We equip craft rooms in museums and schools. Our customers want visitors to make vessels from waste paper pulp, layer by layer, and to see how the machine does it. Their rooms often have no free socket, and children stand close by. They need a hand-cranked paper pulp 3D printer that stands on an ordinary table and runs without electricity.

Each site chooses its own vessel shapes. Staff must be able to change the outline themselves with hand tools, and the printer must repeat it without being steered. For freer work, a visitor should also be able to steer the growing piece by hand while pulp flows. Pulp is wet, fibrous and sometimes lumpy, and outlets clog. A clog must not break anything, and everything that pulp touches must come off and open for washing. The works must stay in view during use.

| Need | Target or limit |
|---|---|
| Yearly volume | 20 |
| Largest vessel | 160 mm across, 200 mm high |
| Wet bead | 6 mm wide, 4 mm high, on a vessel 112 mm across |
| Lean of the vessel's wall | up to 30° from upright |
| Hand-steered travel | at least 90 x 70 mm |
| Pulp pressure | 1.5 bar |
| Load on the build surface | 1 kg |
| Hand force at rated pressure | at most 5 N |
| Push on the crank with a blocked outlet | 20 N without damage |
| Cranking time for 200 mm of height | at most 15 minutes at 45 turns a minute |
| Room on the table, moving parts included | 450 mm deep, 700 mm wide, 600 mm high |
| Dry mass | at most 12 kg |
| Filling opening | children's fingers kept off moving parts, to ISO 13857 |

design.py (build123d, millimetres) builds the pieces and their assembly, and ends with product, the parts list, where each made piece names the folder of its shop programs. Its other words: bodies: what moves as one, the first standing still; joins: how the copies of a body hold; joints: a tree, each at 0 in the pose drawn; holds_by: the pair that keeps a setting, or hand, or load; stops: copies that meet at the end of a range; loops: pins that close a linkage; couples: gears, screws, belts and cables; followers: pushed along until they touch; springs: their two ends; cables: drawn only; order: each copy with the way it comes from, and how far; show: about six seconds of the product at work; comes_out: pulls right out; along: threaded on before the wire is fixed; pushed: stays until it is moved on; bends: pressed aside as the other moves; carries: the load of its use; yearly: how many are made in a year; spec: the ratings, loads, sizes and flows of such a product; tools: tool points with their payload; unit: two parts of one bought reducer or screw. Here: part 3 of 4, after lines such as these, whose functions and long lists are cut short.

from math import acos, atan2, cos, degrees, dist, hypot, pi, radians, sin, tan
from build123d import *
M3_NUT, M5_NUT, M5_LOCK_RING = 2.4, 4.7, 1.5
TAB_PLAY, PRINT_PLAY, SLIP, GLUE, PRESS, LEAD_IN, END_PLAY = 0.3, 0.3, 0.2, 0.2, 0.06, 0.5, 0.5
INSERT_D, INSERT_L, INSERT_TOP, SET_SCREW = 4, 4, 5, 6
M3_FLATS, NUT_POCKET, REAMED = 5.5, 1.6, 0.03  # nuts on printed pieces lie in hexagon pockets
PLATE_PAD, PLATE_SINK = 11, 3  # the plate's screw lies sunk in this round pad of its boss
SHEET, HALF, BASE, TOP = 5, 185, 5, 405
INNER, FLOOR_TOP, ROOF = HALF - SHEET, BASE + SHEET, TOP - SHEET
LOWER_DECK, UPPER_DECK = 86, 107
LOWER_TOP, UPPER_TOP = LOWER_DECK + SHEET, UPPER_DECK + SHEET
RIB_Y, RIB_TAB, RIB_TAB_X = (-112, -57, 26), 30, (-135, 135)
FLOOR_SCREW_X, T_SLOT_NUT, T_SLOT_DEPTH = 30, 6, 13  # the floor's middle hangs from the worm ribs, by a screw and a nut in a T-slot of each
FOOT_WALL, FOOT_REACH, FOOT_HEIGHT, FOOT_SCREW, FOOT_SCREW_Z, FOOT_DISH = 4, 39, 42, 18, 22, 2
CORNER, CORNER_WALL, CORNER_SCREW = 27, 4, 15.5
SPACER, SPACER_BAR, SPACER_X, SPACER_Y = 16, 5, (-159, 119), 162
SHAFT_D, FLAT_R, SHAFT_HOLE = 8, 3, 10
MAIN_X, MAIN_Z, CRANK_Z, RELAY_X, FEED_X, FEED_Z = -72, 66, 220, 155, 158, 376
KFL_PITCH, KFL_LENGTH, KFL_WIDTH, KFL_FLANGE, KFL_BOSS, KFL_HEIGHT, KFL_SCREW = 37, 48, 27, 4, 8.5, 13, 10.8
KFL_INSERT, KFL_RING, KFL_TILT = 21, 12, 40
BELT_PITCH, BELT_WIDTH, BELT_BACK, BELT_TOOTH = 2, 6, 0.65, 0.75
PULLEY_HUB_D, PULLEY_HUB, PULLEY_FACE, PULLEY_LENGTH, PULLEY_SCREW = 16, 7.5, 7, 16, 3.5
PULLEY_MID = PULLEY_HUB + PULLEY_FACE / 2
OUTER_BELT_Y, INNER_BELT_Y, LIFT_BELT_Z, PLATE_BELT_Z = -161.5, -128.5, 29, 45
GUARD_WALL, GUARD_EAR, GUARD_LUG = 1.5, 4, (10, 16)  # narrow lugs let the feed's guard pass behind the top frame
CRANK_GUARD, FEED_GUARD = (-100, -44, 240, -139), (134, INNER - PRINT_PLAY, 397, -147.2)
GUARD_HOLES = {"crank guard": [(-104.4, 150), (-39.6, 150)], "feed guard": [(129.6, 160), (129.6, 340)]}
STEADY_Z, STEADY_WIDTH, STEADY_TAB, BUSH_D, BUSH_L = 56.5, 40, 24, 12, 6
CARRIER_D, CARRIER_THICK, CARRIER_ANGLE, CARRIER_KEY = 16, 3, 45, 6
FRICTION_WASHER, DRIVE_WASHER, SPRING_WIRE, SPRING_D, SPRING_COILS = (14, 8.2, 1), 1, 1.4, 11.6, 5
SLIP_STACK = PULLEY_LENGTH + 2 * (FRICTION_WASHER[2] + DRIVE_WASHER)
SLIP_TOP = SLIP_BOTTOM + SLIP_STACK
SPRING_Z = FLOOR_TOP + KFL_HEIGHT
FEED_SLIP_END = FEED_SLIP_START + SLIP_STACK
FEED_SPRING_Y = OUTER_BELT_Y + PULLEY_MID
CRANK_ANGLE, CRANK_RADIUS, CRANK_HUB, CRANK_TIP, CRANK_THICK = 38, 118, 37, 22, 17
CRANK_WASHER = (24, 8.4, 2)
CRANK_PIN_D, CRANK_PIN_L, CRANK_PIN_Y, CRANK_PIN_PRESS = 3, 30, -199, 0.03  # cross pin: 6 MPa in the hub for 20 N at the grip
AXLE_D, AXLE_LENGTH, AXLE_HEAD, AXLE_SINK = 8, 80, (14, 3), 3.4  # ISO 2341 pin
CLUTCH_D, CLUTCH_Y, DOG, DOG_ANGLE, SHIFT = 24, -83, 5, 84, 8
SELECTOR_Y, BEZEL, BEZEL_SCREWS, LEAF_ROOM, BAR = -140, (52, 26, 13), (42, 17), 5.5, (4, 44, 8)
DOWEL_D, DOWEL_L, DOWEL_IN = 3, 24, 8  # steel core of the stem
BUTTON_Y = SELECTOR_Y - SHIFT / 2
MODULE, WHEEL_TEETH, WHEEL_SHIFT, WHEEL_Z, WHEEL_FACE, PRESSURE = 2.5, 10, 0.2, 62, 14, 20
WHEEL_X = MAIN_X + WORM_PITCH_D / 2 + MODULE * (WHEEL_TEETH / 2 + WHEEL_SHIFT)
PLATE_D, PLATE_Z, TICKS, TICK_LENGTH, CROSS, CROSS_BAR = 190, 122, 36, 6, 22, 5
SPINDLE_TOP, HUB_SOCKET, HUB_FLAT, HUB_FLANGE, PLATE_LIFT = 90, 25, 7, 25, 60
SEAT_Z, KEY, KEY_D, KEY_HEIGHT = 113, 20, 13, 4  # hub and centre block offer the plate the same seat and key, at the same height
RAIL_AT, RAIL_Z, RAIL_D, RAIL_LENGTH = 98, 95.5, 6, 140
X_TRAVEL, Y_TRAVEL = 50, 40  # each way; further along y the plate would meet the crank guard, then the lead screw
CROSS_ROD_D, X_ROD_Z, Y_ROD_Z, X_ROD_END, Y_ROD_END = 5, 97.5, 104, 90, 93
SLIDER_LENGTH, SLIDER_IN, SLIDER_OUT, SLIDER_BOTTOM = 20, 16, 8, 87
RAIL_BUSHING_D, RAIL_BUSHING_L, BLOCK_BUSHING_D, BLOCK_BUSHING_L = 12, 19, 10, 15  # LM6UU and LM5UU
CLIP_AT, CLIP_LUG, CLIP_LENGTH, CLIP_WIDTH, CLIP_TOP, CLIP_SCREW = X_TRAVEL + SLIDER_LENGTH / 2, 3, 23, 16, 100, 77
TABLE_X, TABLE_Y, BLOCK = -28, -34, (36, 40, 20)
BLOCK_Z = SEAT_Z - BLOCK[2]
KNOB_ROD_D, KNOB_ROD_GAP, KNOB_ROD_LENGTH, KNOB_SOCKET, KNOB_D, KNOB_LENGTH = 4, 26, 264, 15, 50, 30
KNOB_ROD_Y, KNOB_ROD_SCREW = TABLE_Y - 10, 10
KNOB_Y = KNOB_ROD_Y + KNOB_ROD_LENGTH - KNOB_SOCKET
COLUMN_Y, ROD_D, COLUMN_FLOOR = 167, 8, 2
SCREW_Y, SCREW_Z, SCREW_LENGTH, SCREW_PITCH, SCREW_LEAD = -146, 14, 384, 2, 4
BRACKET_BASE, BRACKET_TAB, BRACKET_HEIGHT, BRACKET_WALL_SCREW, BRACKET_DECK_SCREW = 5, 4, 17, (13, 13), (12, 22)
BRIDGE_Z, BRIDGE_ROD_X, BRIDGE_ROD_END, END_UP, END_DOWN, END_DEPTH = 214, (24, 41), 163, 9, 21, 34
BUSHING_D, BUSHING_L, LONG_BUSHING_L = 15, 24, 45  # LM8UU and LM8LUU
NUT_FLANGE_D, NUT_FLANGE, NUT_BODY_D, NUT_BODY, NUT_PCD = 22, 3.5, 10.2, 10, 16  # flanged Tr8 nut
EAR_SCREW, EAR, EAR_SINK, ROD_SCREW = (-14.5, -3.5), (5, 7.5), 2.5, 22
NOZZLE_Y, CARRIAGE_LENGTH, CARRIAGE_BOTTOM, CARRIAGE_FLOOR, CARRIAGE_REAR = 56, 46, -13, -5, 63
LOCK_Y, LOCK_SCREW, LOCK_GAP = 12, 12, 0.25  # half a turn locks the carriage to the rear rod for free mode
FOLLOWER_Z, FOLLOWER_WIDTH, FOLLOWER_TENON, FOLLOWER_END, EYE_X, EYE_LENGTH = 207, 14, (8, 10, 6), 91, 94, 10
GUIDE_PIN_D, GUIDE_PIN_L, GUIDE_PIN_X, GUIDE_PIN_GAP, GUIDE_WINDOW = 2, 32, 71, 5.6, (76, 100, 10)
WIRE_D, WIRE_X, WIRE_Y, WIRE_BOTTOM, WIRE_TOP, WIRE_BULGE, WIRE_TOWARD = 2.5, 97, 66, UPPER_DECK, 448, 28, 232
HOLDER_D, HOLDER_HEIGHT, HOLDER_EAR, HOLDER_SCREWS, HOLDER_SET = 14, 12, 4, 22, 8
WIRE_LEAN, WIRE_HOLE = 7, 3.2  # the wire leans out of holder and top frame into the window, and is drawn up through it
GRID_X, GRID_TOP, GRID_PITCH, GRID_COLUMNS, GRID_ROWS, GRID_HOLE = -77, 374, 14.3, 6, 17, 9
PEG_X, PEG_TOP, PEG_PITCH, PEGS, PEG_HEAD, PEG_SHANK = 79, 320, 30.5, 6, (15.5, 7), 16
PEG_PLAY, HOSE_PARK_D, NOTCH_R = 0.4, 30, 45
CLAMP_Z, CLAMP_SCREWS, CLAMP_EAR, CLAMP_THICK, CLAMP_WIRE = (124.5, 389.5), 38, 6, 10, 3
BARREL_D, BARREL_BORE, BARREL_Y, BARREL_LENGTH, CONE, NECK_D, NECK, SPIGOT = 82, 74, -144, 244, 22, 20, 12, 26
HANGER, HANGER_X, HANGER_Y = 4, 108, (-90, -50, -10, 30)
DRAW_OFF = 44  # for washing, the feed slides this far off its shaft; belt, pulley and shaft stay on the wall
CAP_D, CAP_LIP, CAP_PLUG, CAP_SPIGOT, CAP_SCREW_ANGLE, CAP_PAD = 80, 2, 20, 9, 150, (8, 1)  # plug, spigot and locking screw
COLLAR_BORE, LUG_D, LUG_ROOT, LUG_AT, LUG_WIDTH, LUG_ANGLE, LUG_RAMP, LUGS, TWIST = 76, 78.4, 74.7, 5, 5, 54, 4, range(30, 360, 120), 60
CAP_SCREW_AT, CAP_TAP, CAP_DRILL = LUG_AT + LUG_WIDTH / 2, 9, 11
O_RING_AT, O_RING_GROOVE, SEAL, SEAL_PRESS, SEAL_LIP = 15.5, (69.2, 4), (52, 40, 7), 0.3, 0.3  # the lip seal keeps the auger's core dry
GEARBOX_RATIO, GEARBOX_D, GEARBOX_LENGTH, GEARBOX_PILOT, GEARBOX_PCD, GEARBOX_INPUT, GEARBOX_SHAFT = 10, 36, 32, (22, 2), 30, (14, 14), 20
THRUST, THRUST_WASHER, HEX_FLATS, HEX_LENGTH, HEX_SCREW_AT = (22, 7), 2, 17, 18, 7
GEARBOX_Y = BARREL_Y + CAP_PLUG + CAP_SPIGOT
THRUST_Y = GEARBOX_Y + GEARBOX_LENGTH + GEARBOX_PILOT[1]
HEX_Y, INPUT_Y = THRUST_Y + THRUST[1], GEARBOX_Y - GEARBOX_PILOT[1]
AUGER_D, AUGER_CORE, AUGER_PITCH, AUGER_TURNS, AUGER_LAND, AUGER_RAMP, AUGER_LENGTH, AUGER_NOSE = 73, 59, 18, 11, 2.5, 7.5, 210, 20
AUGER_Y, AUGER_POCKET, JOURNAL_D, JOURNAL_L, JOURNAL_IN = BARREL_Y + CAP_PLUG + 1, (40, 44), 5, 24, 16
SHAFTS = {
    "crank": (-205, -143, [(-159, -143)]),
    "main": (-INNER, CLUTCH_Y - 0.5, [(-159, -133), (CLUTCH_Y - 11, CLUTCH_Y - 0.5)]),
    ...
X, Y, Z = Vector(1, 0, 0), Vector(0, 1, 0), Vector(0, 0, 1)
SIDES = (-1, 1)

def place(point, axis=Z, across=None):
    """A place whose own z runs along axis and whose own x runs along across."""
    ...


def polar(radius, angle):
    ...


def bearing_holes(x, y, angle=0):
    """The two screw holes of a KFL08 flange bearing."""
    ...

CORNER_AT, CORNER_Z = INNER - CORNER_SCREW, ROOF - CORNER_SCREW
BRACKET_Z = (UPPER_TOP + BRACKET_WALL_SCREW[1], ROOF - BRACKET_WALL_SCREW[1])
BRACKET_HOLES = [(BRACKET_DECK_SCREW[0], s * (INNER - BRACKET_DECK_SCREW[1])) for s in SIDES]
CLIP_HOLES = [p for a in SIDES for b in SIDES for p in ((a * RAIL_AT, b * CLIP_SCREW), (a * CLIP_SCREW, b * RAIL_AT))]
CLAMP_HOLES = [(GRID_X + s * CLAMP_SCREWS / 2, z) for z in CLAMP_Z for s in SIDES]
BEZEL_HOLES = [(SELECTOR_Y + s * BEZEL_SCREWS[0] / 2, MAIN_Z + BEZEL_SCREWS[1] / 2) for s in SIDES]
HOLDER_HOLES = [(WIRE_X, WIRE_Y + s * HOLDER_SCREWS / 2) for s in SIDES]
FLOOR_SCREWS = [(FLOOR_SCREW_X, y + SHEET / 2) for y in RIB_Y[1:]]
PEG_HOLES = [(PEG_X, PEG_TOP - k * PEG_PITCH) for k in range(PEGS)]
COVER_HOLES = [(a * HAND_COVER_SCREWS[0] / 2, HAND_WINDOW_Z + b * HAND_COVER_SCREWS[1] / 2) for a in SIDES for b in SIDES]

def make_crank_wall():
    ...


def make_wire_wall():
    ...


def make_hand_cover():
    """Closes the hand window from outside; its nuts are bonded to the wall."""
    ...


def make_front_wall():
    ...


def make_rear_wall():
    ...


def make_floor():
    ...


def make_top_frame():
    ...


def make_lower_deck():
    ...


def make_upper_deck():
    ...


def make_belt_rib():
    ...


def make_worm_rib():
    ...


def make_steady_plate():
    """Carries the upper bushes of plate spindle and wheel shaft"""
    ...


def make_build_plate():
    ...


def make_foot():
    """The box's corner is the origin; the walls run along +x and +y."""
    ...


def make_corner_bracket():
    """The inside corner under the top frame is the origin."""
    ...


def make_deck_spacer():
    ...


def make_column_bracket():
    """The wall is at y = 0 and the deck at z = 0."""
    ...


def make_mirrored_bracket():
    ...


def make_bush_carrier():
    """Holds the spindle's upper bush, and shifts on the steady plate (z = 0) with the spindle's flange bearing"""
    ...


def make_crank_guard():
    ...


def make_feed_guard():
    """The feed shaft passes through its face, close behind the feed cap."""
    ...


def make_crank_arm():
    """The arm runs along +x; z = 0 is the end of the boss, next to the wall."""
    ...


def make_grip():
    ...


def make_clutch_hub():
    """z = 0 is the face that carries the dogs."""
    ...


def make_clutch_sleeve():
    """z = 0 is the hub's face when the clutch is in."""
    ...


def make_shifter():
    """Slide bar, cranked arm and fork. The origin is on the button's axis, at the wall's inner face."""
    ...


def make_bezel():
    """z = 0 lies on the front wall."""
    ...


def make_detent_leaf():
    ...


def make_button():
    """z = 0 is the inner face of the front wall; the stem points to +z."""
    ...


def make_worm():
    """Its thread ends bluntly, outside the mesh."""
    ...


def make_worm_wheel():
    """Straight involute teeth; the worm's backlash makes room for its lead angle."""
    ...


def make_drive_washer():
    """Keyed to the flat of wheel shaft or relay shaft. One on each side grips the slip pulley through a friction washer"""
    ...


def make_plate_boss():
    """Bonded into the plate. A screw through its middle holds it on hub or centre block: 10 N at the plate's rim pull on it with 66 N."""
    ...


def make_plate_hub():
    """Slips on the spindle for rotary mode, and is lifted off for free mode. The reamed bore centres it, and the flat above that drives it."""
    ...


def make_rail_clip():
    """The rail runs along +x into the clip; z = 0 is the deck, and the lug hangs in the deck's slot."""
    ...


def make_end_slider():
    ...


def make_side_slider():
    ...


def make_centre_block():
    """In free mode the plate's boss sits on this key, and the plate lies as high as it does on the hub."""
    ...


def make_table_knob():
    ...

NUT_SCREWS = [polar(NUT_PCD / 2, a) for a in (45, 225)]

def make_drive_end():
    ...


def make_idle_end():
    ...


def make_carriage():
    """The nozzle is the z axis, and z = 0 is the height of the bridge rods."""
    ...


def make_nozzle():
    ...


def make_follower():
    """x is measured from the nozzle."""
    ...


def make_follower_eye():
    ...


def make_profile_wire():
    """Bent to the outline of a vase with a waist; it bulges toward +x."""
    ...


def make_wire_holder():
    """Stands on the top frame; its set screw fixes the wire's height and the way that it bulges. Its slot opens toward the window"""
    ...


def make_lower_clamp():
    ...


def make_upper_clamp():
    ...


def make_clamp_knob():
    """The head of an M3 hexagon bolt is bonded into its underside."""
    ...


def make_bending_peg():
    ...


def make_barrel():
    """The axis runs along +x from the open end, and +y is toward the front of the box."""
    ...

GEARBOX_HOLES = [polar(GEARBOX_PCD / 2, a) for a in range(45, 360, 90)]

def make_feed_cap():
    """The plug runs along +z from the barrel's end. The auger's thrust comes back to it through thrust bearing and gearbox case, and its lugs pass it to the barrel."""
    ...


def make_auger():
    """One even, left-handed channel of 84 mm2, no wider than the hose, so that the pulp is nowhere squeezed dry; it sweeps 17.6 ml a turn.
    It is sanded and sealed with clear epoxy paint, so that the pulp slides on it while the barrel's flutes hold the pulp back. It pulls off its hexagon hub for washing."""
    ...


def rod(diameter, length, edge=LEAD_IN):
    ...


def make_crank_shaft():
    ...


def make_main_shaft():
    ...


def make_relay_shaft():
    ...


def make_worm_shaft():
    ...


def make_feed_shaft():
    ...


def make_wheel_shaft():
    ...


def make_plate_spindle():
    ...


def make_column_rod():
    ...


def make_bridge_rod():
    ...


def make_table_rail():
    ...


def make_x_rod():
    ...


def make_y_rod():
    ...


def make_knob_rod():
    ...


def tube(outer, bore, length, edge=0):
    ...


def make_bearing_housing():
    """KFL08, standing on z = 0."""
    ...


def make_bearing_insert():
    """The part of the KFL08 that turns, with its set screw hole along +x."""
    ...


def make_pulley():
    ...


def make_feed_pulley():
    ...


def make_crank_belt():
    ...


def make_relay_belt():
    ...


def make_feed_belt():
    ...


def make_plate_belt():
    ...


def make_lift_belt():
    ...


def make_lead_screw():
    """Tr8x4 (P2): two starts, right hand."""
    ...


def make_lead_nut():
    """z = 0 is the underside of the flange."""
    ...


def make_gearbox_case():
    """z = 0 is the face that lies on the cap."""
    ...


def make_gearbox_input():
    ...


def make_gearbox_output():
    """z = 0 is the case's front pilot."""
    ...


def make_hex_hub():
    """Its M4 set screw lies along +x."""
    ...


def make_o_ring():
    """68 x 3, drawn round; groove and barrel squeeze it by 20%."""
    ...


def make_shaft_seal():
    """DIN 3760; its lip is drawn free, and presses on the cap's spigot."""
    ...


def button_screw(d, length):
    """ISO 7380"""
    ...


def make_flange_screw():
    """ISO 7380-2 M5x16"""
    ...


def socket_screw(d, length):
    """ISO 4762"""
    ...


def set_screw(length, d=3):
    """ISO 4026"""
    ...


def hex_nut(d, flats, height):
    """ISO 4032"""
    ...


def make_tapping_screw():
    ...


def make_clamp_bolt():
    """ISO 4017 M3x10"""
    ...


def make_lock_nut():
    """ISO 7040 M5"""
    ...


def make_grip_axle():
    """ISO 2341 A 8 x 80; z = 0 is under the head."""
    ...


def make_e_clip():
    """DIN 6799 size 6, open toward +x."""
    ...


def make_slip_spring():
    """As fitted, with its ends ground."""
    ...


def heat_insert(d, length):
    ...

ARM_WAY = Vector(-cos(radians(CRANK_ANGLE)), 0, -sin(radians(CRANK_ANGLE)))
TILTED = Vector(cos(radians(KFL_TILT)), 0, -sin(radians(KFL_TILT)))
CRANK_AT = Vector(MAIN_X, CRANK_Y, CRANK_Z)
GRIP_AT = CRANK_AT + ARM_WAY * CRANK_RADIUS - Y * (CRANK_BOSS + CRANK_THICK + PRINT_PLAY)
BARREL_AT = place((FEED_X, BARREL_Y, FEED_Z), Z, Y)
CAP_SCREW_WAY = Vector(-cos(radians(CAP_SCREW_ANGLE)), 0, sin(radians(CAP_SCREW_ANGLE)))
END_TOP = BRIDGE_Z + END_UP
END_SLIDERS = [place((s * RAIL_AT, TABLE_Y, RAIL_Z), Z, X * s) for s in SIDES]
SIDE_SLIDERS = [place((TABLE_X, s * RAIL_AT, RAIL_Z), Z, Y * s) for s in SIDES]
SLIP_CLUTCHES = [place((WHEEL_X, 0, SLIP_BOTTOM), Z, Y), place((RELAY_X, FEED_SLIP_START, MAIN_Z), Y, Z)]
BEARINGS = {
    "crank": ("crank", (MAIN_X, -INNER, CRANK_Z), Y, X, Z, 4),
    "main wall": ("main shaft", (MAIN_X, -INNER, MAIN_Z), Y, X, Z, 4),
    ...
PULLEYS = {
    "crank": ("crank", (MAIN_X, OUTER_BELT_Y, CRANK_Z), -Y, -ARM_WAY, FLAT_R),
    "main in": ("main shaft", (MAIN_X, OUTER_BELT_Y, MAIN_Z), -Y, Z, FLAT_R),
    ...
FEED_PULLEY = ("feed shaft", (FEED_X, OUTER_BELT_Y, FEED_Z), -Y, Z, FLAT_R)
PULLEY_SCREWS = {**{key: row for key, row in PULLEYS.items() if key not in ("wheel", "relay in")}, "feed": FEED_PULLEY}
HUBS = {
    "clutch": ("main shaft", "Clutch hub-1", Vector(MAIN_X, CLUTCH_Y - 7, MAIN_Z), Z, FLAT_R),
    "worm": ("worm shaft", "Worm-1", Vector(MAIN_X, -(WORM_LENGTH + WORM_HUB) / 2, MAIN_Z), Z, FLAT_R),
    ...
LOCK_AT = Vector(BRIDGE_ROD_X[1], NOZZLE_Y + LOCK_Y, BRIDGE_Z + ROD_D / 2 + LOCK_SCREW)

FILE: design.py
# M3 screws with nuts: face under the head, the way that the head points, what lies between head and nut, and where it matters the way of the nut's corners
WALL_GRIP, DECK_GRIP, CORNER_GRIP = (SHEET + wall - NUT_POCKET for wall in (BRACKET_TAB, BRACKET_BASE, CORNER_WALL))
POCKETED = ("corner walls", "corner tops", "lower brackets", "upper brackets", "top", "bezel", "hanger", "floor")
FOOT_FACE = HALF + FOOT_WALL - FOOT_DISH
CORNERS = [(-1, -1), (1, -1), (1, 1), (-1, 1)]
FOOT_BOLTS = [bolt for a, b in CORNERS for bolt in (((a * FOOT_FACE, b * (HALF - FOOT_SCREW), FOOT_SCREW_Z), X * a, FOOT_FACE - INNER),
                                                    ((a * (HALF - FOOT_SCREW), b * FOOT_FACE, FOOT_SCREW_Z), Y * b, FOOT_FACE - INNER))]
SHORT_BOLTS = {
    "under the bezel": FOOT_BOLTS[:1],
    "feet": FOOT_BOLTS[1:],
    "corner walls": [bolt for s in SIDES for bolt in (((-CORNER_AT, s * HALF, CORNER_Z), Y * s, CORNER_GRIP), ((-HALF, s * CORNER_AT, CORNER_Z), -X, CORNER_GRIP))],
    "corner tops": [((-CORNER_AT, s * CORNER_AT, TOP), Z, CORNER_GRIP, across) for s, across in zip(SIDES, (Y, X))],
    "lower brackets": [((BRACKET_WALL_SCREW[0], s * HALF, BRACKET_Z[0]), Y * s, WALL_GRIP) for s in SIDES],
    "upper brackets": [((BRACKET_WALL_SCREW[0], s * HALF, BRACKET_Z[1]), Y * s, WALL_GRIP) for s in SIDES],
    "holder": [((x, y, TOP + HOLDER_EAR), Z, SHEET + HOLDER_EAR) for x, y in HOLDER_HOLES],
    **{key: [((x, -HALF, z), -Y, SHEET + GUARD_EAR) for x, z in screws] for key, screws in GUARD_HOLES.items()},
}
LONG_BOLTS = {
    "clips": [((x, y, CLIP_TOP - 2), Z, CLIP_TOP - 2 - LOWER_DECK) for x, y in CLIP_HOLES],
    "top": [((x, y, TOP), Z, DECK_GRIP) for x, y in BRACKET_HOLES],
    "hanger": [((HANGER_X, y, TOP), Z, SHEET + HANGER - NUT_POCKET) for y in HANGER_Y],
    "clamps": [((x, HALF + CLAMP_EAR, z), Y, SHEET + CLAMP_EAR) for x, z in CLAMP_HOLES],
    "cover": [((x, HALF + SHEET, z), Y, 2 * SHEET) for x, z in COVER_HOLES],
    "floor": [((x, y, BASE), -Z, SHEET + T_SLOT_NUT, Y) for x, y in FLOOR_SCREWS],
}
BEZEL_BOLTS = {"bezel": [((-HALF, y, z), -X, SHEET + BEZEL[2] - NUT_POCKET) for y, z in BEZEL_HOLES]}
M3_BOLTS = {**SHORT_BOLTS, **LONG_BOLTS, **BEZEL_BOLTS}
M5_BOLTS = {name: [(Vector(foot) + line * (s * KFL_PITCH / 2) - axis * SHEET, -axis, SHEET + KFL_FLANGE) for s in SIDES] for name, (_, foot, axis, line, _, _) in BEARINGS.items()}
M5_BOLTS["carrier"] = [((x, y, STEADY_Z + SHEET + CARRIER_THICK), Z, SHEET + CARRIER_THICK) for x, y in bearing_holes(0, 0, CARRIER_ANGLE)]
FLANGE_BOLTS = {key: M5_BOLTS[key] for key in ("relay wall", "relay rib", "spindle", "carrier")}
SOCKET_BOLTS = {"feed": M5_BOLTS["feed"]}
BUTTON_BOLTS = {key: row for key, row in M5_BOLTS.items() if key not in {**FLANGE_BOLTS, **SOCKET_BOLTS}}
TAPPING = {
    "ears": [place((EAR_SCREW[0], s * (COLUMN_Y + EAR[0] - EAR_SINK), BRIDGE_Z + EAR_SCREW[1]), Y * s) for s in SIDES],
    "nut": [place((x, SCREW_Y + y, END_TOP + NUT_FLANGE)) for x, y in NUT_SCREWS],
}
RAIL_TURNS = (0, 90, 180, 270)


def heads(table):
    return [place(point, way) for bolts in table.values() for point, way, *_ in bolts]


def nuts(table):
    return [place(Vector(point) - way * grip, -way, *across) for bolts in table.values() for point, way, grip, *across in bolts]


def pulley_place(row):
    _, middle, axis, way, _ = row
    return place(Vector(middle) - axis * PULLEY_MID, axis, way)


def on_feed(y):
    """A piece on the feed's axis, with its flat or set screw upward."""
    return place((FEED_X, y, FEED_Z), Y, Z)


def upright(y):
    """A flat piece standing across y, from y to y + SHEET."""
    return place((0, y + SHEET, 0), -Y, X)


if __name__ == "__main__":
    worm_rib, foot, corner, spacer, bracket, mirrored = make_worm_rib(), make_foot(), make_corner_bracket(), make_deck_spacer(), make_column_bracket(), make_mirrored_bracket()
    housing, ring, wheel20, leaf, clip, peg = make_bearing_housing(), make_bearing_insert(), make_pulley(), make_detent_leaf(), make_rail_clip(), make_bending_peg()
    column_rod, bridge_rod, rail, knob_rod, end_slider, side_slider = make_column_rod(), make_bridge_rod(), make_table_rail(), make_knob_rod(), make_end_slider(), make_side_slider()
    bush, bushing = tube(BUSH_D, SHAFT_D + 0.06, BUSH_L), tube(BUSHING_D, ROD_D + 0.04, BUSHING_L)
    m3x8, m3x12, m3x16, m3x25 = (button_screw(3, length) for length in (8, 12, 16, 25))
    m5x16, flange_screw, socket_m5, socket_m3 = button_screw(5, 16), make_flange_screw(), socket_screw(5, 16), socket_screw(3, GEARBOX_LENGTH + 8)
    m3_nut, m5_nut = hex_nut(3, M3_FLATS, M3_NUT), make_lock_nut()
    rail_bushing, block_bushing = tube(RAIL_BUSHING_D, RAIL_D + 0.04, RAIL_BUSHING_L), tube(BLOCK_BUSHING_D, CROSS_ROD_D + 0.04, BLOCK_BUSHING_L)
    friction_washer, drive_washer, slip_spring, e_clip = tube(*FRICTION_WASHER), make_drive_washer(), make_slip_spring(), make_e_clip()
    grub3, grub4, grub6, insert, tapping, pin = set_screw(3), set_screw(4), set_screw(SET_SCREW), heat_insert(3, INSERT_L), make_tapping_screw(), rod(GUIDE_PIN_D, GUIDE_PIN_L)

    assembly = Compound(children=[
        upright(-HALF) * make_crank_wall(),  # Crank wall-1
        upright(INNER) * make_wire_wall(),  # Wire wall-1
        upright(HALF) * make_hand_cover(),  # Hand cover-1
        place((0, CRANK_GUARD[3], 0), -Y, X) * make_crank_guard(),  # Crank guard-1
        place((0, FEED_GUARD[3], 0), -Y, X) * make_feed_guard(),  # Feed guard-1
        place((-HALF, 0, 0), X) * make_front_wall(),  # Front wall-1
        place((INNER, 0, 0), X) * make_rear_wall(),  # Rear wall-1
        place((0, 0, BASE)) * make_floor(),  # Floor-1
        place((0, 0, ROOF)) * make_top_frame(),  # Top frame-1
        place((0, 0, LOWER_DECK)) * make_lower_deck(),  # Lower deck-1
        place((0, 0, UPPER_DECK)) * make_upper_deck(),  # Upper deck-1
        upright(RIB_Y[0]) * make_belt_rib(),  # Belt rib-1
        *[upright(y) * worm_rib for y in RIB_Y[1:]],  # Worm rib
        place((0, 0, STEADY_Z)) * make_steady_plate(),  # Steady plate-1
        Location((0, 0, STEADY_Z + SHEET), CARRIER_ANGLE) * make_bush_carrier(),  # Bush carrier-1
        *[Location((a * HALF, b * HALF, 0), 90 * k) * foot for k, (a, b) in enumerate(CORNERS)],  # Foot
        *[Location((-INNER, s * INNER, ROOF), -45 - 45 * s) * corner for s in SIDES],  # Corner bracket
        *[place((x, s * SPACER_Y, LOWER_TOP)) * spacer for x in SPACER_X for s in SIDES],  # Deck spacer
        place((0, -INNER, UPPER_TOP)) * bracket,  # Column bracket-1
        place((0, INNER, ROOF), -Z) * bracket,  # Column bracket-2
        place((0, INNER, UPPER_TOP)) * mirrored,  # Mirrored bracket-1
        place((0, -INNER, ROOF), -Z) * mirrored,  # Mirrored bracket-2
        place(CRANK_AT, -Y, ARM_WAY) * make_crank_arm(),  # Crank arm-1
        place(Vector(MAIN_X, CRANK_PIN_Y, CRANK_Z) - ARM_WAY * CRANK_PIN_L / 2, ARM_WAY, Y) * rod(CRANK_PIN_D, CRANK_PIN_L, 0.3),  # Crank pin-1
        place(CRANK_AT, Y) * tube(*CRANK_WASHER),  # Crank washer-1
        place(GRIP_AT, -Y) * make_grip(),  # Grip-1
        place(GRIP_AT + Y * (CRANK_THICK - AXLE_SINK + 2 * PRINT_PLAY), Y) * make_grip_axle(),  # Grip axle-1
        place((MAIN_X, SHAFTS["crank"][0], CRANK_Z), Y, -ARM_WAY) * make_crank_shaft(),  # Crank shaft-1
        place((MAIN_X, SHAFTS["main"][0], MAIN_Z), Y, Z) * make_main_shaft(),  # Main shaft-1
        place((RELAY_X, SHAFTS["relay"][0], MAIN_Z), Y, Z) * make_relay_shaft(),  # Relay shaft-1
        place((MAIN_X, SHAFTS["worm"][0], MAIN_Z), Y, Z) * make_worm_shaft(),  # Worm shaft-1
        on_feed(SHAFTS["feed"][0]) * make_feed_shaft(),  # Feed shaft-1
        place((WHEEL_X, 0, SHAFTS["wheel"][0]), Z, Y) * make_wheel_shaft(),  # Wheel shaft-1
        place((0, 0, SHAFTS["spindle"][0]), Z, Y) * make_plate_spindle(),  # Plate spindle-1
        *[place(at, axis, line) * housing for _, at, axis, line, _, _ in BEARINGS.values()],  # Bearing housing
        *[place(at, axis, way) * ring for _, at, axis, _, way, _ in BEARINGS.values()],  # Bearing insert
        *[place(Vector(at) + axis * KFL_SCREW + way * (r + 3), way, axis) * grub3 for _, at, axis, _, way, r in BEARINGS.values()],  # Bearing set screw
        place((WHEEL_X, 0, STEADY_Z + SHEET), -Z) * bush,  # Bush-1
        place((0, 0, STEADY_Z)) * bush,  # Bush-2
        on_feed(BARREL_Y) * bush,  # Bush-3
        place((WHEEL_X, 0, SPRING_Z)) * slip_spring,  # Slip spring-1
        place((RELAY_X, FEED_SPRING_Y, MAIN_Z), Y) * slip_spring,  # Slip spring-2
        *[at * Pos(0, 0, z) * drive_washer for at in SLIP_CLUTCHES for z in (0, SLIP_STACK - DRIVE_WASHER)],  # Drive washer
        *[at * Pos(0, 0, z) * friction_washer for at in SLIP_CLUTCHES for z in (DRIVE_WASHER, SLIP_STACK - DRIVE_WASHER - FRICTION_WASHER[2])],  # Friction washer
        place((WHEEL_X, 0, SLIP_TOP)) * e_clip,  # Shaft clip-1
        place((RELAY_X, FEED_SLIP_END, MAIN_Z), Y, Z) * e_clip,  # Shaft clip-2
        *[pulley_place(row) * wheel20 for row in PULLEYS.values()],  # Pulley
        pulley_place(FEED_PULLEY) * make_feed_pulley(),  # Feed pulley-1
        *[pulley_place(row) * place((row[4] + 4, 0, PULLEY_SCREW), X) * grub4 for row in PULLEY_SCREWS.values()],  # Pulley set screw
        place((MAIN_X, OUTER_BELT_Y - BELT_WIDTH / 2, MAIN_Z), Y, Z) * make_crank_belt(),  # Crank belt-1
        place((MAIN_X, INNER_BELT_Y - BELT_WIDTH / 2, MAIN_Z), Y, X) * make_relay_belt(),  # Relay belt-1
        place((RELAY_X, OUTER_BELT_Y - BELT_WIDTH / 2, MAIN_Z), Y, Vector(FEED_X - RELAY_X, 0, FEED_Z - MAIN_Z)) * make_feed_belt(),  # Feed belt-1
        place((WHEEL_X, 0, PLATE_BELT_Z - BELT_WIDTH / 2)) * make_plate_belt(),  # Plate belt-1
        place((0, SCREW_Y, LIFT_BELT_Z - BELT_WIDTH / 2), Z, Y) * make_lift_belt(),  # Lift belt-1
        place((MAIN_X, CLUTCH_Y, MAIN_Z), Y, Z) * make_clutch_hub(),  # Clutch hub-1
        place((MAIN_X, CLUTCH_Y, MAIN_Z), Y, Z) * make_clutch_sleeve(),  # Clutch sleeve-1
        place((-INNER, BUTTON_Y, MAIN_Z)) * make_shifter(),  # Shifter-1
        place((-INNER, SELECTOR_Y, MAIN_Z), X) * make_bezel(),  # Bezel-1
        *[place((PRINT_PLAY - INNER, SELECTOR_Y, MAIN_Z), X, Y * s) * leaf for s in SIDES],  # Detent leaf
        place((-INNER, BUTTON_Y, MAIN_Z), X) * make_button(),  # Button-1
        place((BEZEL[2] - BAR[0] + DOWEL_IN - INNER, BUTTON_Y, MAIN_Z), -X) * rod(DOWEL_D, DOWEL_L),  # Button dowel-1
        place((MAIN_X, 0, MAIN_Z), Y, Z) * make_worm(),  # Worm-1
        place((WHEEL_X, 0, WHEEL_Z)) * make_worm_wheel(),  # Worm wheel-1
        *[place(at + way * (r + INSERT_TOP), way, Y if way.Y == 0 else X) * insert for _, _, at, way, r in HUBS.values()],  # Insert
        *[place(at + way * (r + SET_SCREW), way, Y if way.Y == 0 else X) * grub6 for _, _, at, way, r in HUBS.values()],  # Hub set screw
        place((0, 0, SPINDLE_TOP - HUB_SOCKET)) * make_plate_hub(),  # Plate hub-1
        place((0, 0, SEAT_Z)) * make_plate_boss(),  # Plate boss-1
        place((0, 0, PLATE_Z)) * make_build_plate(),  # Build plate-1
        place((0, 0, PLATE_Z + SHEET - PLATE_SINK)) * button_screw(3, 10),  # Plate screw-1
        *[Rot(0, 0, a) * place((RAIL_AT, -RAIL_LENGTH / 2, RAIL_Z), Y) * rail for a in RAIL_TURNS],  # Table rail
        *[Rot(0, 0, a) * place((RAIL_AT, s * CLIP_AT, LOWER_TOP), Z, Y * s) * clip for a in RAIL_TURNS for s in SIDES],  # Rail clip
        *[at * end_slider for at in END_SLIDERS],  # End slider
        *[at * side_slider for at in SIDE_SLIDERS],  # Side slider
        *[at * place((0, -SLIDER_LENGTH / 2, 0), Y) * rail_bushing for at in END_SLIDERS + SIDE_SLIDERS],  # Rail bushing
        place((-X_ROD_END, TABLE_Y, X_ROD_Z), X) * make_x_rod(),  # X rod-1
        place((TABLE_X, -Y_ROD_END, Y_ROD_Z), Y) * make_y_rod(),  # Y rod-1
        place((TABLE_X, TABLE_Y, BLOCK_Z)) * make_centre_block(),  # Centre block-1
        *[place((TABLE_X, TABLE_Y + s * BLOCK[1] / 2, Y_ROD_Z), -s * Y) * block_bushing for s in SIDES],  # Block bushing
        *[place((TABLE_X + s * KNOB_ROD_GAP / 2, KNOB_ROD_Y, Y_ROD_Z), Y) * knob_rod for s in SIDES],  # Knob rod
        place((TABLE_X, KNOB_Y, Y_ROD_Z), Y) * make_table_knob(),  # Table knob-1
        place((0, SCREW_Y, SCREW_Z)) * make_lead_screw(),  # Lead screw-1
        place((0, SCREW_Y, END_TOP)) * make_lead_nut(),  # Lead nut-1
        *[place((0, s * COLUMN_Y, UPPER_TOP + COLUMN_FLOOR)) * column_rod for s in SIDES],  # Column rod
        place((0, -COLUMN_Y, BRIDGE_Z)) * make_drive_end(),  # Drive end-1
        place((0, COLUMN_Y, BRIDGE_Z)) * make_idle_end(),  # Idle end-1
        *[place((0, s * COLUMN_Y, END_TOP - BUSHING_L)) * bushing for s in SIDES],  # Column bushing
        *[place((x, -BRIDGE_ROD_END, BRIDGE_Z), Y) * bridge_rod for x in BRIDGE_ROD_X],  # Bridge rod
        place((0, NOZZLE_Y, BRIDGE_Z)) * make_carriage(),  # Carriage-1
        place((BRIDGE_ROD_X[0], NOZZLE_Y - CARRIAGE_LENGTH / 2, BRIDGE_Z), Y) * tube(BUSHING_D, ROD_D + 0.04, LONG_BUSHING_L),  # Carriage bushing-1
        place((BRIDGE_ROD_X[1], NOZZLE_Y - CARRIAGE_LENGTH / 2, BRIDGE_Z), Y) * bushing,  # Short bushing-1
        place(LOCK_AT + Z * LOCK_GAP) * set_screw(LOCK_SCREW),  # Lock screw-1
        place((0, NOZZLE_Y, BRIDGE_Z)) * make_nozzle(),  # Nozzle-1
        place((0, WIRE_Y, FOLLOWER_Z)) * make_follower(),  # Follower-1
        place((0, WIRE_Y, FOLLOWER_Z)) * make_follower_eye(),  # Follower eye-1
        *[place((GUIDE_PIN_X, WIRE_Y + s * GUIDE_PIN_GAP / 2, FOLLOWER_Z), X) * pin for s in SIDES],  # Guide pin
        Location((WIRE_X, WIRE_Y, WIRE_BOTTOM), WIRE_TOWARD) * make_profile_wire(),  # Profile wire-1
        place((WIRE_X, WIRE_Y, TOP), Z, -Y) * make_wire_holder(),  # Wire holder-1
        place((GRID_X, HALF, CLAMP_Z[0]), Y, -X) * make_lower_clamp(),  # Lower clamp-1
        place((GRID_X, HALF, CLAMP_Z[1]), Y, -X) * make_upper_clamp(),  # Upper clamp-1
        place((GRID_X, HALF + CLAMP_THICK, CLAMP_Z[1]), Y) * insert,  # Insert-12
        place((*BRACKET_HOLES[0], UPPER_DECK), -Z) * insert,  # Insert-13
        place((*BRACKET_HOLES[1], UPPER_DECK), -Z) * insert,  # Insert-14
        place(LOCK_AT) * insert,  # Insert-15
        place((0, 0, SEAT_Z + KEY_HEIGHT)) * insert,  # Insert-16
        place((TABLE_X, TABLE_Y, SEAT_Z + KEY_HEIGHT)) * insert,  # Insert-17
        place((GRID_X, HALF + CLAMP_THICK + 1, CLAMP_Z[1]), Y, TILTED) * make_clamp_bolt(),  # Clamp bolt-1
        place((GRID_X, HALF + CLAMP_THICK + 1, CLAMP_Z[1]), Y, TILTED) * make_clamp_knob(),  # Clamp knob-1
        *[place((x, HALF, z - PEG_PLAY / 2), Y, Z) * peg for x, z in PEG_HOLES],  # Bending peg
        BARREL_AT * make_barrel(),  # Barrel-1
        place((FEED_X, BARREL_Y, FEED_Z), Y, -X) * make_feed_cap(),  # Feed cap-1
        on_feed(BARREL_Y + O_RING_AT) * make_o_ring(),  # Cap seal-1
        place(Vector(FEED_X, BARREL_Y + CAP_SCREW_AT, FEED_Z) + CAP_SCREW_WAY * (BARREL_D / 2 + CAP_PAD[1]), CAP_SCREW_WAY, Y) * button_screw(3, 10),  # Cap screw-1
        on_feed(GEARBOX_Y) * make_gearbox_case(),  # Gearbox case-1
        on_feed(INPUT_Y) * make_gearbox_input(),  # Gearbox input-1
        on_feed(THRUST_Y) * make_gearbox_output(),  # Gearbox output-1
        *[on_feed(GEARBOX_Y + GEARBOX_LENGTH) * Pos(x, y) * socket_m3 for x, y in GEARBOX_HOLES],  # Gearbox screw
        on_feed(THRUST_Y) * tube(THRUST[0], SHAFT_D + SLIP, THRUST_WASHER),  # Thrust bearing seat-1
        on_feed(THRUST_Y + THRUST_WASHER) * tube(THRUST[0] - SLIP, SHAFT_D, THRUST[1] - THRUST_WASHER),  # Thrust bearing race-1
        on_feed(HEX_Y) * make_hex_hub(),  # Hex hub-1
        on_feed(HEX_Y + HEX_SCREW_AT) * place((FLAT_R + 5, 0, 0), X) * set_screw(5, 4),  # Hex hub screw-1
        on_feed(AUGER_Y) * make_auger(),  # Auger-1
        on_feed(AUGER_Y) * make_shaft_seal(),  # Shaft seal-1
        on_feed(AUGER_Y + AUGER_LENGTH + AUGER_NOSE - JOURNAL_IN) * rod(JOURNAL_D, JOURNAL_L),  # Auger journal-1
        *[at * m3x12 for at in heads(SHORT_BOLTS)],  # Short screw
        *[at * m3x16 for at in heads(LONG_BOLTS)],  # Long screw
        *[place((x, y, UPPER_TOP + BRACKET_BASE - NUT_POCKET)) * m3x8 for x, y in BRACKET_HOLES],  # Deck screw
        *[at * m3x25 for at in heads(BEZEL_BOLTS)],  # Bezel screw
        *[at * m3_nut for at in nuts(M3_BOLTS)],  # Small nut
        *[at * m5x16 for at in heads(BUTTON_BOLTS)],  # Bearing screw
        *[at * flange_screw for at in heads(FLANGE_BOLTS)],  # Flange screw
        *[at * socket_m5 for at in heads(SOCKET_BOLTS)],  # Socket screw
        *[at * m5_nut for at in nuts(M5_BOLTS)],  # Bearing nut
        *[at * tapping for places in TAPPING.values() for at in places],  # Tapping screw
    ])


# ---------------------------------------------------------------- the product

ORANGE, STEEL, WAY_IN = "#ff5a0a plastic", "stainless steel", 25


def named(piece, table, key):
    """The copy of a piece that belongs to one row of a table."""
    return f"{piece}-{list(table).index(key) + 1}"


def copies(piece, *numbers):
    return [f"{piece}-{n}" for n in numbers]


def numbers(table, key):
    before = sum(len(table[k]) for k in list(table)[:list(table).index(key)])
    return range(before + 1, before + len(table[key]) + 1)


def carried(body):
    """The bearing inserts, pulleys, inserts and set screws that move with a body."""
    rows = [(BEARINGS, "Bearing insert"), (BEARINGS, "Bearing set screw"), (PULLEYS, "Pulley"), (PULLEY_SCREWS, "Pulley set screw"), (HUBS, "Insert"), (HUBS, "Hub set screw")]
    return [named(piece, table, key) for table, piece in rows for key, row in table.items() if row[0] == body]


def put(what, way=Z, travel=WAY_IN):
    return {"put": [what] if isinstance(what, str) else what, "from": [round(v, 4) for v in way], "travel": travel}


def first(copy):
    return {"put": [copy]}


def aside(name, steps, way, travel, **more):
    """A group that is built on the bench and then put in."""
    return [{"group": name, "steps": steps}, {**put("@" + name, way, travel), **more}]


SCREWS = {"Short screw": SHORT_BOLTS, "Long screw": LONG_BOLTS, "Bezel screw": BEZEL_BOLTS, "Bearing screw": BUTTON_BOLTS, "Flange screw": FLANGE_BOLTS, "Socket screw": SOCKET_BOLTS}
HANGER_NUTS = copies("Small nut", *numbers(M3_BOLTS, "hanger"))
COVER_NUTS = copies("Small nut", *numbers(M3_BOLTS, "cover"))


def bolts(key):
    """Screws and nuts for one row of the bolt tables. A nut that has a pocket goes in first; the hanger's are bonded in beforehand."""
    screw, table = next((name, table) for name, table in SCREWS.items() if key in table)
    nut, all_bolts = ("Bearing nut", M5_BOLTS) if key in M5_BOLTS else ("Small nut", M3_BOLTS)
    steps = []
    for (point, way, *_), a, b in zip(table[key], numbers(table, key), numbers(all_bolts, key)):
        if key in ("top", "corner tops"):  # these nuts come in through the top frame's window
            nut_in = {"put": [f"{nut}-{b}"], "path": [[0, 0, -12], [0, -point[1] / 2, 0]]}
        elif key == "feet":  # these come down inside the open box
            nut_in = {"put": [f"{nut}-{b}"], "path": [list(-way * 8), [-round(point[0] / 3), 0, 0], [0, 0, TOP]]}
        elif key in GUARD_HOLES:  # these come down through the top frame's window or behind its edge
            nut_in = {"put": [f"{nut}-{b}"], "path": [[0, 60, 0], [0, 0, TOP]]}
        elif key == "floor":  # these go sideways into their T-slots
            nut_in = put(f"{nut}-{b}", Y, 9)
        else:
            nut_in = put(f"{nut}-{b}", -way, 55 if key in ("corner walls", "clamps") else 9)
        screw_in = put(f"{screw}-{a}", way, 28)
        steps += [screw_in] if key == "hanger" else [nut_in, screw_in] if key in POCKETED else [screw_in, nut_in]
    return steps


def bearing(key, way=None):
    return put([named("Bearing housing", BEARINGS, key), named("Bearing insert", BEARINGS, key)], way or BEARINGS[key][2], 16)


def mount(key):
    return [bearing(key), *bolts(key)]


def lock(key):
    return put(named("Bearing set screw", BEARINGS, key), BEARINGS[key][4], 6)


def held_aside(copy, way):
    """The free end of a belt is held aside while its second pulley goes in, and is then laid over it."""
    return {"aside": {copy: list(way * WAY_IN)}}


def set_pulley(key):
    return put(named("Pulley set screw", PULLEY_SCREWS, key), PULLEY_SCREWS[key][3], 8)


def fit_pulley(key, way, travel):
    return [put(named("Pulley", PULLEYS, key), way, travel), set_pulley(key)]


def hub_parts(part, copy):
    return [put(named(part, HUBS, key), row[3], 12) for key, row in HUBS.items() if row[1] == copy]


def with_inserts(copy):
    return [first(copy), *hub_parts("Insert", copy)]


def tighten(copy):
    return hub_parts("Hub set screw", copy)


def fit_hub(copy, way, travel):
    """Its insert is melted in on the bench; then it goes on its shaft and is set."""
    return [*aside(copy[:-2].lower() + " with insert", with_inserts(copy), way, travel), *tighten(copy)]


def loop_on(copy):
    """A closed belt is hung on while its shafts still have a free end."""
    return {"put": [copy], "in_place": "threaded"}


def fit_slider(piece, number, bushing, way):
    steps = [first(f"{piece}-{number}"), put(f"Rail bushing-{bushing}", way.cross(Z), 22)]
    return aside(f"slider {bushing}", steps, way, 20)


def made(material, finish, *names, **more):
    return {name: {"folder": name.lower().replace(" ", "_"), "material": material, "finish": finish, **more} for name in names}


def tapped(start, end, d=3, male=False):
    return [{"male": male, "d": d, "pitch": {3: 0.5, 4: 0.7, 5: 0.8}[d], "from": start, "to": end}]


def hinge(name, moves, at, axis, on="frame"):
    return {"name": name, "type": "hinge", "on": on, "moves": moves, "at": list(at), "axis": list(axis)}


def slide(name, moves, at, axis, travel, on="frame", **more):
    return {"name": name, "type": "slide", "on": on, "moves": moves, "at": list(at), "axis": list(axis), "range": travel, **more}


def belt_drive(follows, drive, near, far, copy):
    return {"follows": follows, "drive": drive, "between": [named("Pulley", PULLEYS, k) if k in PULLEYS else "Feed pulley-1" for k in (near, far)], "belt": copy}


LIFT_RANGE = [UPPER_TOP + BRACKET_HEIGHT - BRIDGE_Z + END_DOWN, ROOF - BRACKET_HEIGHT - END_TOP]
CARRIAGE_REACH = COLUMN_Y - END_DEPTH - CARRIAGE_LENGTH / 2
NOZZLE_RANGE = [-CARRIAGE_REACH - NOZZLE_Y, CARRIAGE_REACH - NOZZLE_Y]
X_RANGE, Y_RANGE = ([-travel - at, travel - at] for travel, at in ((X_TRAVEL, TABLE_X), (Y_TRAVEL, TABLE_Y)))
SLIP_PULLEY, FEED_SLIP_PULLEY = named("Pulley", PULLEYS, "wheel"), named("Pulley", PULLEYS, "relay in")
FREE_MODE, LOCKED = {"plate lift": PLATE_LIFT}, 360 * LOCK_GAP / 0.5
KFL08, LEAD_SET = "KFL08 flange bearing, 8 mm", "Tr8x4 (P2) lead screw, 384 long, with flanged brass nut"
GEARBOX = f"planetary gearbox, {GEARBOX_D} mm, {GEARBOX_RATIO}:1, 3 N m, with socket and output for 8 mm D-shafts"
THRUST_BEARING = "F8-22M thrust ball bearing 8 x 22 x 7"
CAP_THREADS = tapped(*[[*polar(r, CAP_SCREW_ANGLE), CAP_SCREW_AT] for r in (LUG_D / 2, LUG_D / 2 - CAP_TAP)])
CAP_THREADS += [tapped([x, y, CAP_PLUG + CAP_SPIGOT], [x, y, CAP_PLUG + CAP_SPIGOT - CAP_TAP])[0] for x, y in GEARBOX_HOLES]
PULLEY_THREAD = tapped([PULLEY_HUB_D / 2, 0, PULLEY_SCREW], [SHAFT_D / 2, 0, PULLEY_SCREW])
HOSE = [(160, 216, 379), (160, 263, 404), (143, 292, 447), (115, 298, 485), (82, 281, 517), (44, 239, 533), (17, 181, 523), (2, 123, 485), (-7, 89, 434), (-10, 68, 379), (-8, 58, 331)]

order = [
    first("Floor-1"), *mount("wheel"), *mount("spindle"),
    *aside("slip clutch", [
        first("Wheel shaft-1"), put("Shaft clip-1", -X, 14),
        *[put(copy, -Z, 45) for copy in ("Drive washer-2", "Friction washer-2", SLIP_PULLEY, "Friction washer-1", "Drive washer-1", "Slip spring-1")],
    ], Z, WAY_IN), lock("wheel"),
    put("Plate spindle-1"), lock("spindle"), *fit_pulley("spindle out", Z, 75), loop_on("Lift belt-1"), *fit_pulley("spindle in", Z, 60), loop_on("Plate belt-1"),
    *aside("gear frame", [
        first("Worm rib-1"), *mount("worm near"),
        *aside("worm", [first("Worm shaft-1"), *fit_hub("Worm-1", -Y, 105)], Y, 50), lock("worm near"),
        *aside("steady", [
            first("Steady plate-1"), put("Bush-1", Z, 8), *aside("carrier", [first("Bush carrier-1"), put("Bush-2", -Z, 8)], Z, 8), *bolts("carrier"),
        ], Y, 110),
        *aside("far rib", [first("Worm rib-2"), *mount("worm far")], Y, WAY_IN), lock("worm far"),
        put("Clutch sleeve-1", -Y, WAY_IN),
        *aside("near rib", [
            first("Belt rib-1"), *mount("main rib"), *mount("relay rib"),
            *aside("feed clutch", [
                first("Relay shaft-1"), put("Shaft clip-2", -Z, 14),
                *[put(copy, -Y, 62) for copy in ("Drive washer-4", "Friction washer-4", FEED_SLIP_PULLEY, "Friction washer-3", "Drive washer-3", "Slip spring-2")],
                *fit_pulley("relay out", -Y, 35),
            ], -Y, 35),
            put("Main shaft-1", -Y, 35), lock("main rib"), lock("relay rib"),
            *fit_hub("Clutch hub-1", Y, 15),
            *fit_pulley("main out", -Y, 60), loop_on("Relay belt-1"), *fit_pulley("main in", -Y, 35),
        ], -Y, WAY_IN),
    ], Z, 90), *bolts("floor"),
    *fit_hub("Worm wheel-1", Z, WAY_IN), put("Shifter-1", -X, 60), loop_on("Crank belt-1"), loop_on("Feed belt-1"),
    *aside("crank side", [first("Crank wall-1"), *mount("main wall"), *mount("relay wall")], -Y, WAY_IN), lock("main wall"), lock("relay wall"),
    *aside("wire side", [first("Wire wall-1"), put("Hand cover-1", Y), *bolts("cover")], Y, WAY_IN), put("Rear wall-1", X),
    *aside("front", [
        first("Front wall-1"), put("Foot-1", -X, 45), *bolts("under the bezel"),
        *aside("selector", [first("Bezel-1"), put(copies("Detent leaf", 1, 2), -X, 8)], X, WAY_IN), *bolts("bezel"),
    ], -X, 50),
    *aside("button", [first("Button-1"), put("Button dowel-1", X, 20)], -X, 30),
    *[put(f"Foot-{k + 1}", Vector(a, b, 0).normalized(), 45) for k, (a, b) in enumerate(CORNERS) if k], *bolts("feet"),
    *aside("lower deck", [
        first("Lower deck-1"), *mount("lift"), put("Lead screw-1", Z, 100), lock("lift"), *fit_pulley("lift", -Z, WAY_IN),
        *aside("cross slide", [
            *with_inserts("Centre block-1"), put("Insert-17", Z, 8), put("Block bushing-1", -Y, 18), put("Block bushing-2", Y, 18), put("X rod-1", X, 150), put("Y rod-1", Y, 130),
            *fit_slider("End slider", 1, 1, -X), *fit_slider("End slider", 2, 2, X), *fit_slider("Side slider", 1, 3, -Y), *fit_slider("Side slider", 2, 4, Y),
            *[put(f"Table rail-{k + 1}", Vector(*polar(1, a + 90)), 130) for k, a in enumerate(RAIL_TURNS)],
            *[put(f"Rail clip-{2 * k + j + 1}", Vector(*polar(s, a + 90)), 14) for k, a in enumerate(RAIL_TURNS) for j, s in enumerate(SIDES)],
        ], Z, WAY_IN), *bolts("clips"),
        put(copies("Deck spacer", 1, 2, 3, 4)),
    ], Z, 400, **held_aside("Lift belt-1", Y)),

    *aside("upper deck", [first("Upper deck-1"), put(copies("Insert", 13, 14), -Z, 8), put(["Column bracket-1", "Mirrored bracket-1"]), put(copies("Deck screw", 1, 2))], Z, 310), *bolts("lower brackets"),
    *aside("knob", [first("Table knob-1"), put(copies("Knob rod", 1, 2), -Y, 20)], Y, 240), *tighten("Centre block-1"),
    *aside("hub", [first("Plate hub-1"), put("Insert-16", Z, 8)], Z, 60),
    *aside("plate", [first("Build plate-1"), put("Plate boss-1", -Z, 8)], Z, WAY_IN), put("Plate screw-1"), put(copies("Column rod", 1, 2)),
    *aside("bridge", [
        *with_inserts("Drive end-1"), put("Column bushing-1", Z, 30), put("Tapping screw-1", -Y, 12), put("Lead nut-1"), put(copies("Tapping screw", 3, 4), Z, 12),
        put(copies("Bridge rod", 1, 2), Y, 35), *tighten("Drive end-1"),
        *aside("carriage", [
            *with_inserts("Carriage-1"), put("Insert-15", Z, 8), put("Lock screw-1", Z, 16),
            put(["Carriage bushing-1", "Short bushing-1"], -Y, 50), put("Nozzle-1", Z, 35), *tighten("Carriage-1"),
            *aside("follower", [first("Follower-1"), put(copies("Guide pin", 1, 2), X), put("Follower eye-1", X, 12)], X, 12),
        ], Y, 135),
        *aside("idle end", [*with_inserts("Idle end-1"), put("Column bushing-2", Z, 30), put("Tapping screw-2", Y, 12)], Y, 35), *tighten("Idle end-1"),
    ], Z, 220),
    put(["Column bracket-2", "Mirrored bracket-2"]), *bolts("upper brackets"),
    put(copies("Corner bracket", 1, 2), Z, 35), *bolts("corner walls"),
    *mount("crank"), {**put(named("Pulley", PULLEYS, "crank"), Y), **held_aside("Crank belt-1", -Z)},  # the pulley is laid in its belt, and the shaft pushed through it
    *aside("crank", [
        first("Crank arm-1"), put("Crank shaft-1", Y), put("Crank pin-1", -ARM_WAY, 36), put("Crank washer-1", Y, 48), put("Grip axle-1", Y, 85), put("Grip-1", -Y, 70),
    ], -Y, 50), lock("crank"), set_pulley("crank"),
    *aside("top", [first("Top frame-1"), *aside("wire holder", with_inserts("Wire holder-1"), Z, WAY_IN), *bolts("holder")], Z, WAY_IN), *bolts("top"), *bolts("corner tops"),
    *mount("feed"), {**put("Feed pulley-1", Y), **held_aside("Feed belt-1", -Z)}, put("Feed shaft-1", Y, 40), lock("feed"), set_pulley("feed"),
    put("Crank guard-1", Y, 45), *bolts("crank guard"), {"put": ["Feed guard-1"], "path": [[0, 80, 0], [0, 0, 300]]}, *bolts("feed guard"),
    {"group": "feed", "steps": [
        first("Barrel-1"), put(HANGER_NUTS, -Z, 9),
        *aside("cap", [
            first("Feed cap-1"), put("Bush-3", Y, 32), {"put": ["Cap seal-1"], "in_place": "opened"},  # the O-ring is stretched over the plug
            put(["Gearbox case-1", "Gearbox input-1", "Gearbox output-1"], Y), put(copies("Gearbox screw", 1, 2, 3, 4), Y, 45),
            put(["Thrust bearing seat-1", "Thrust bearing race-1"], Y), put("Hex hub-1", Y), put("Hex hub screw-1", Z, 8),
            *aside("auger", [first("Auger-1"), put("Shaft seal-1", -Y, 10), put("Auger journal-1", Y, 20)], Y, 70),
        ], -Y, 265, turn={"at": [FEED_X, BARREL_Y, FEED_Z], "axis": list(Y), "angle": TWIST}),
        put("Cap screw-1", CAP_SCREW_WAY, 12),
    ]},
    {"put": ["@feed"], "path": [[0, DRAW_OFF, 0], [100, 0, 0]]}, *bolts("hanger"),
    {**put("Profile wire-1", Z.rotate(Axis.Y, -WIRE_LEAN), 310), "turn": {"at": [WIRE_X, WIRE_Y, UPPER_DECK + SHEET / 2], "axis": list(Y), "angle": -WIRE_LEAN}},
    *tighten("Wire holder-1"),
    put("Lower clamp-1", Y), put("Upper clamp-1", Y), put("Insert-12", Y, 8), *bolts("clamps"),
    *aside("clamp knob", [first("Clamp knob-1"), put("Clamp bolt-1", -Y, 5)], Y, 14),
    put(copies("Bending peg", *range(1, PEGS + 1)), Y),
]

product = {
    "name": "Hand-cranked paper pulp printer",
    "yearly": 20,
    "pieces": {
        **made("acrylic", "clear", "Crank wall", "Wire wall", "Front wall", "Rear wall", "Floor", "Top frame", "Lower deck", "Upper deck", "Belt rib", "Worm rib", "Steady plate", "Hand cover"),
        **made("acrylic", "#e6e2e4 plastic", "Build plate"),
        **made("acetal (POM)", ORANGE, "Feed cap", threads=CAP_THREADS),
        **made("PETG", ORANGE, "Foot", "Corner bracket", "Deck spacer", "Column bracket", "Mirrored bracket", "Crank arm", "Grip", "Clutch hub", "Clutch sleeve", "Shifter", "Bezel",
               "Button", "Worm wheel", "Plate hub", "Rail clip", "End slider", "Side slider", "Table knob", "Drive end", "Idle end", "Carriage", "Nozzle",
               "Follower", "Follower eye", "Wire holder", "Lower clamp", "Upper clamp", "Clamp knob", "Bending peg", "Auger", "Bush carrier", "Plate boss"),
        **made("PA12", ORANGE, "Detent leaf", flexible=True),
        **made("PA12", ORANGE, "Worm", "Centre block"),
        **made("resin", "clear", "Barrel", "Crank guard", "Feed guard"),
        **made("stainless steel 303", STEEL, "Crank shaft", "Main shaft", "Relay shaft", "Worm shaft", "Feed shaft", "Wheel shaft", "Plate spindle"),
        **made("stainless steel 304", STEEL, "Drive washer"),
        **made("hardened shaft steel", "steel", "Column rod", "Bridge rod", "Table rail", "X rod", "Y rod", "Knob rod"),
        **made("copper", "copper", "Profile wire"),
        "Bearing housing": {"bought": KFL08, "material": "zinc", "finish": "grey paint", "grams": 17},
        "Bearing insert": {"bought": KFL08, "material": "steel", "finish": "blackened steel", "grams": 15, "threads": tapped([KFL_RING / 2, 0, KFL_SCREW], [SHAFT_D / 2, 0, KFL_SCREW])},
        "Bush": {"bought": "sintered bronze bush 8 x 12 x 6", "material": "bronze", "finish": "bronze", "grams": 2},
        "Pulley": {"bought": "GT2 pulley, 20 teeth, 8 mm bore", "material": "aluminium", "finish": "aluminium", "grams": 5, "threads": PULLEY_THREAD},
        "Feed pulley": {"bought": "GT2 pulley, 30 teeth, 8 mm bore", "material": "aluminium", "finish": "aluminium", "grams": 9, "threads": PULLEY_THREAD},
        **{f"{name} belt": {"bought": f"GT2 closed belt {length} x 6", "material": "rubber", "finish": "black rubber", "grams": round(length * 0.008, 1)}
           for name, length in (("Crank", 348), ("Relay", 494), ("Feed", 670), ("Plate", 140), ("Lift", 332))},
        "Lead screw": {"bought": LEAD_SET, "material": "stainless steel", "finish": "dark steel", "grams": 120},
        "Lead nut": {"bought": LEAD_SET, "material": "brass", "finish": "brass", "grams": 12},
        "Column bushing": {"bought": "LM8UU linear ball bushing", "material": "steel", "finish": "steel", "grams": 13},
        "Carriage bushing": {"bought": "LM8LUU linear ball bushing", "material": "steel", "finish": "blackened steel", "grams": 26},
        "Short bushing": {"bought": "LM8UU linear ball bushing", "material": "steel", "finish": "blackened steel", "grams": 13},
        "Rail bushing": {"bought": "LM6UU linear ball bushing", "material": "steel", "finish": "steel", "grams": 8},
        "Block bushing": {"bought": "LM5UU linear ball bushing", "material": "steel", "finish": "steel", "grams": 4},
        "Grip axle": {"bought": "ISO 2341 A headed pin 8 x 80", "material": "steel", "finish": "zinc steel", "grams": 35},
        "Slip spring": {"bought": "compression spring, wire 1.4, 11.6 outside, 14 long free, 12 N/mm", "material": "spring steel", "finish": "steel", "grams": 2},
        "Friction washer": {"bought": "waterproof friction washer 8 x 14 x 1", "material": "phenolic laminate", "finish": "#8a3524 plastic", "grams": 0.1},
        "Crank washer": {"bought": "DIN 9021 PTFE washer 8.4 x 24 x 2", "material": "PTFE", "finish": "white plastic", "grams": 1.7},
        "Crank pin": {"bought": "ISO2338 3x30"},
        "Shaft clip": {"bought": "DIN6799 6"},
        **{f"Gearbox {part}": {"bought": GEARBOX, "material": "steel", "finish": "steel", "grams": grams} for part, grams in (("case", 175), ("input", 15), ("output", 18))},
        "Gearbox screw": {"bought": "ISO4762 M3x40"},
        **{f"Thrust bearing {part}": {"bought": THRUST_BEARING, "material": "steel", "finish": "steel", "grams": grams} for part, grams in (("seat", 5), ("race", 8))},
        "Hex hub": {"bought": "hexagon wheel hub, 17 across flats x 18, 8 mm bore", "material": "steel", "finish": "zinc steel", "grams": 28,
                    "threads": tapped([HEX_FLATS / 2, 0, HEX_SCREW_AT], [SHAFT_D / 2, 0, HEX_SCREW_AT], 4)},
        "Auger journal": {"bought": "ISO2338 5x24", "material": "stainless steel 304", "finish": STEEL},
        "Button dowel": {"bought": "ISO2338 3x24"},
        "Shaft seal": {"bought": "DIN 3760 radial shaft seal 40 x 52 x 7 NBR, stainless spring", "material": "rubber NBR", "finish": "black rubber", "grams": 8},
        "Cap seal": {"bought": "ORING 68x3"},
        "Guide pin": {"bought": "ISO2338 2x32"},
        "Insert": {"bought": "INSERT M3x4"},
        # The set screws have a nylon locking patch
        "Bearing set screw": {"bought": "ISO4026 M3x3"},
        "Pulley set screw": {"bought": "ISO4026 M3x4"},
        "Hub set screw": {"bought": "ISO4026 M3x6"},
        "Hex hub screw": {"bought": "ISO4026 M4x5"},
        "Lock screw": {"bought": "ISO4026 M3x12"},
        "Socket screw": {"bought": "ISO4762 M5x16"},
        "Flange screw": {"bought": "flanged button head screw M5x16, ISO 7380-2", "material": "stainless steel", "finish": STEEL, "grams": 4, "threads": tapped([0, 0, 0], [0, 0, -16], 5, True)},
        "Clamp bolt": {"bought": "ISO4017 M3x10"},
        **{name: {"bought": f"ISO7380 {size}", "finish": STEEL}
           for name, size in (("Deck screw", "M3x8"), ("Cap screw", "M3x10"), ("Plate screw", "M3x10"), ("Short screw", "M3x12"), ("Long screw", "M3x16"), ("Bezel screw", "M3x25"), ("Bearing screw", "M5x16"))},
        "Small nut": {"bought": "ISO4032 M3"},
        "Bearing nut": {"bought": "ISO7040 M5"},
        "Tapping screw": {"bought": "TAPPING 2.9x9.5"},
    },
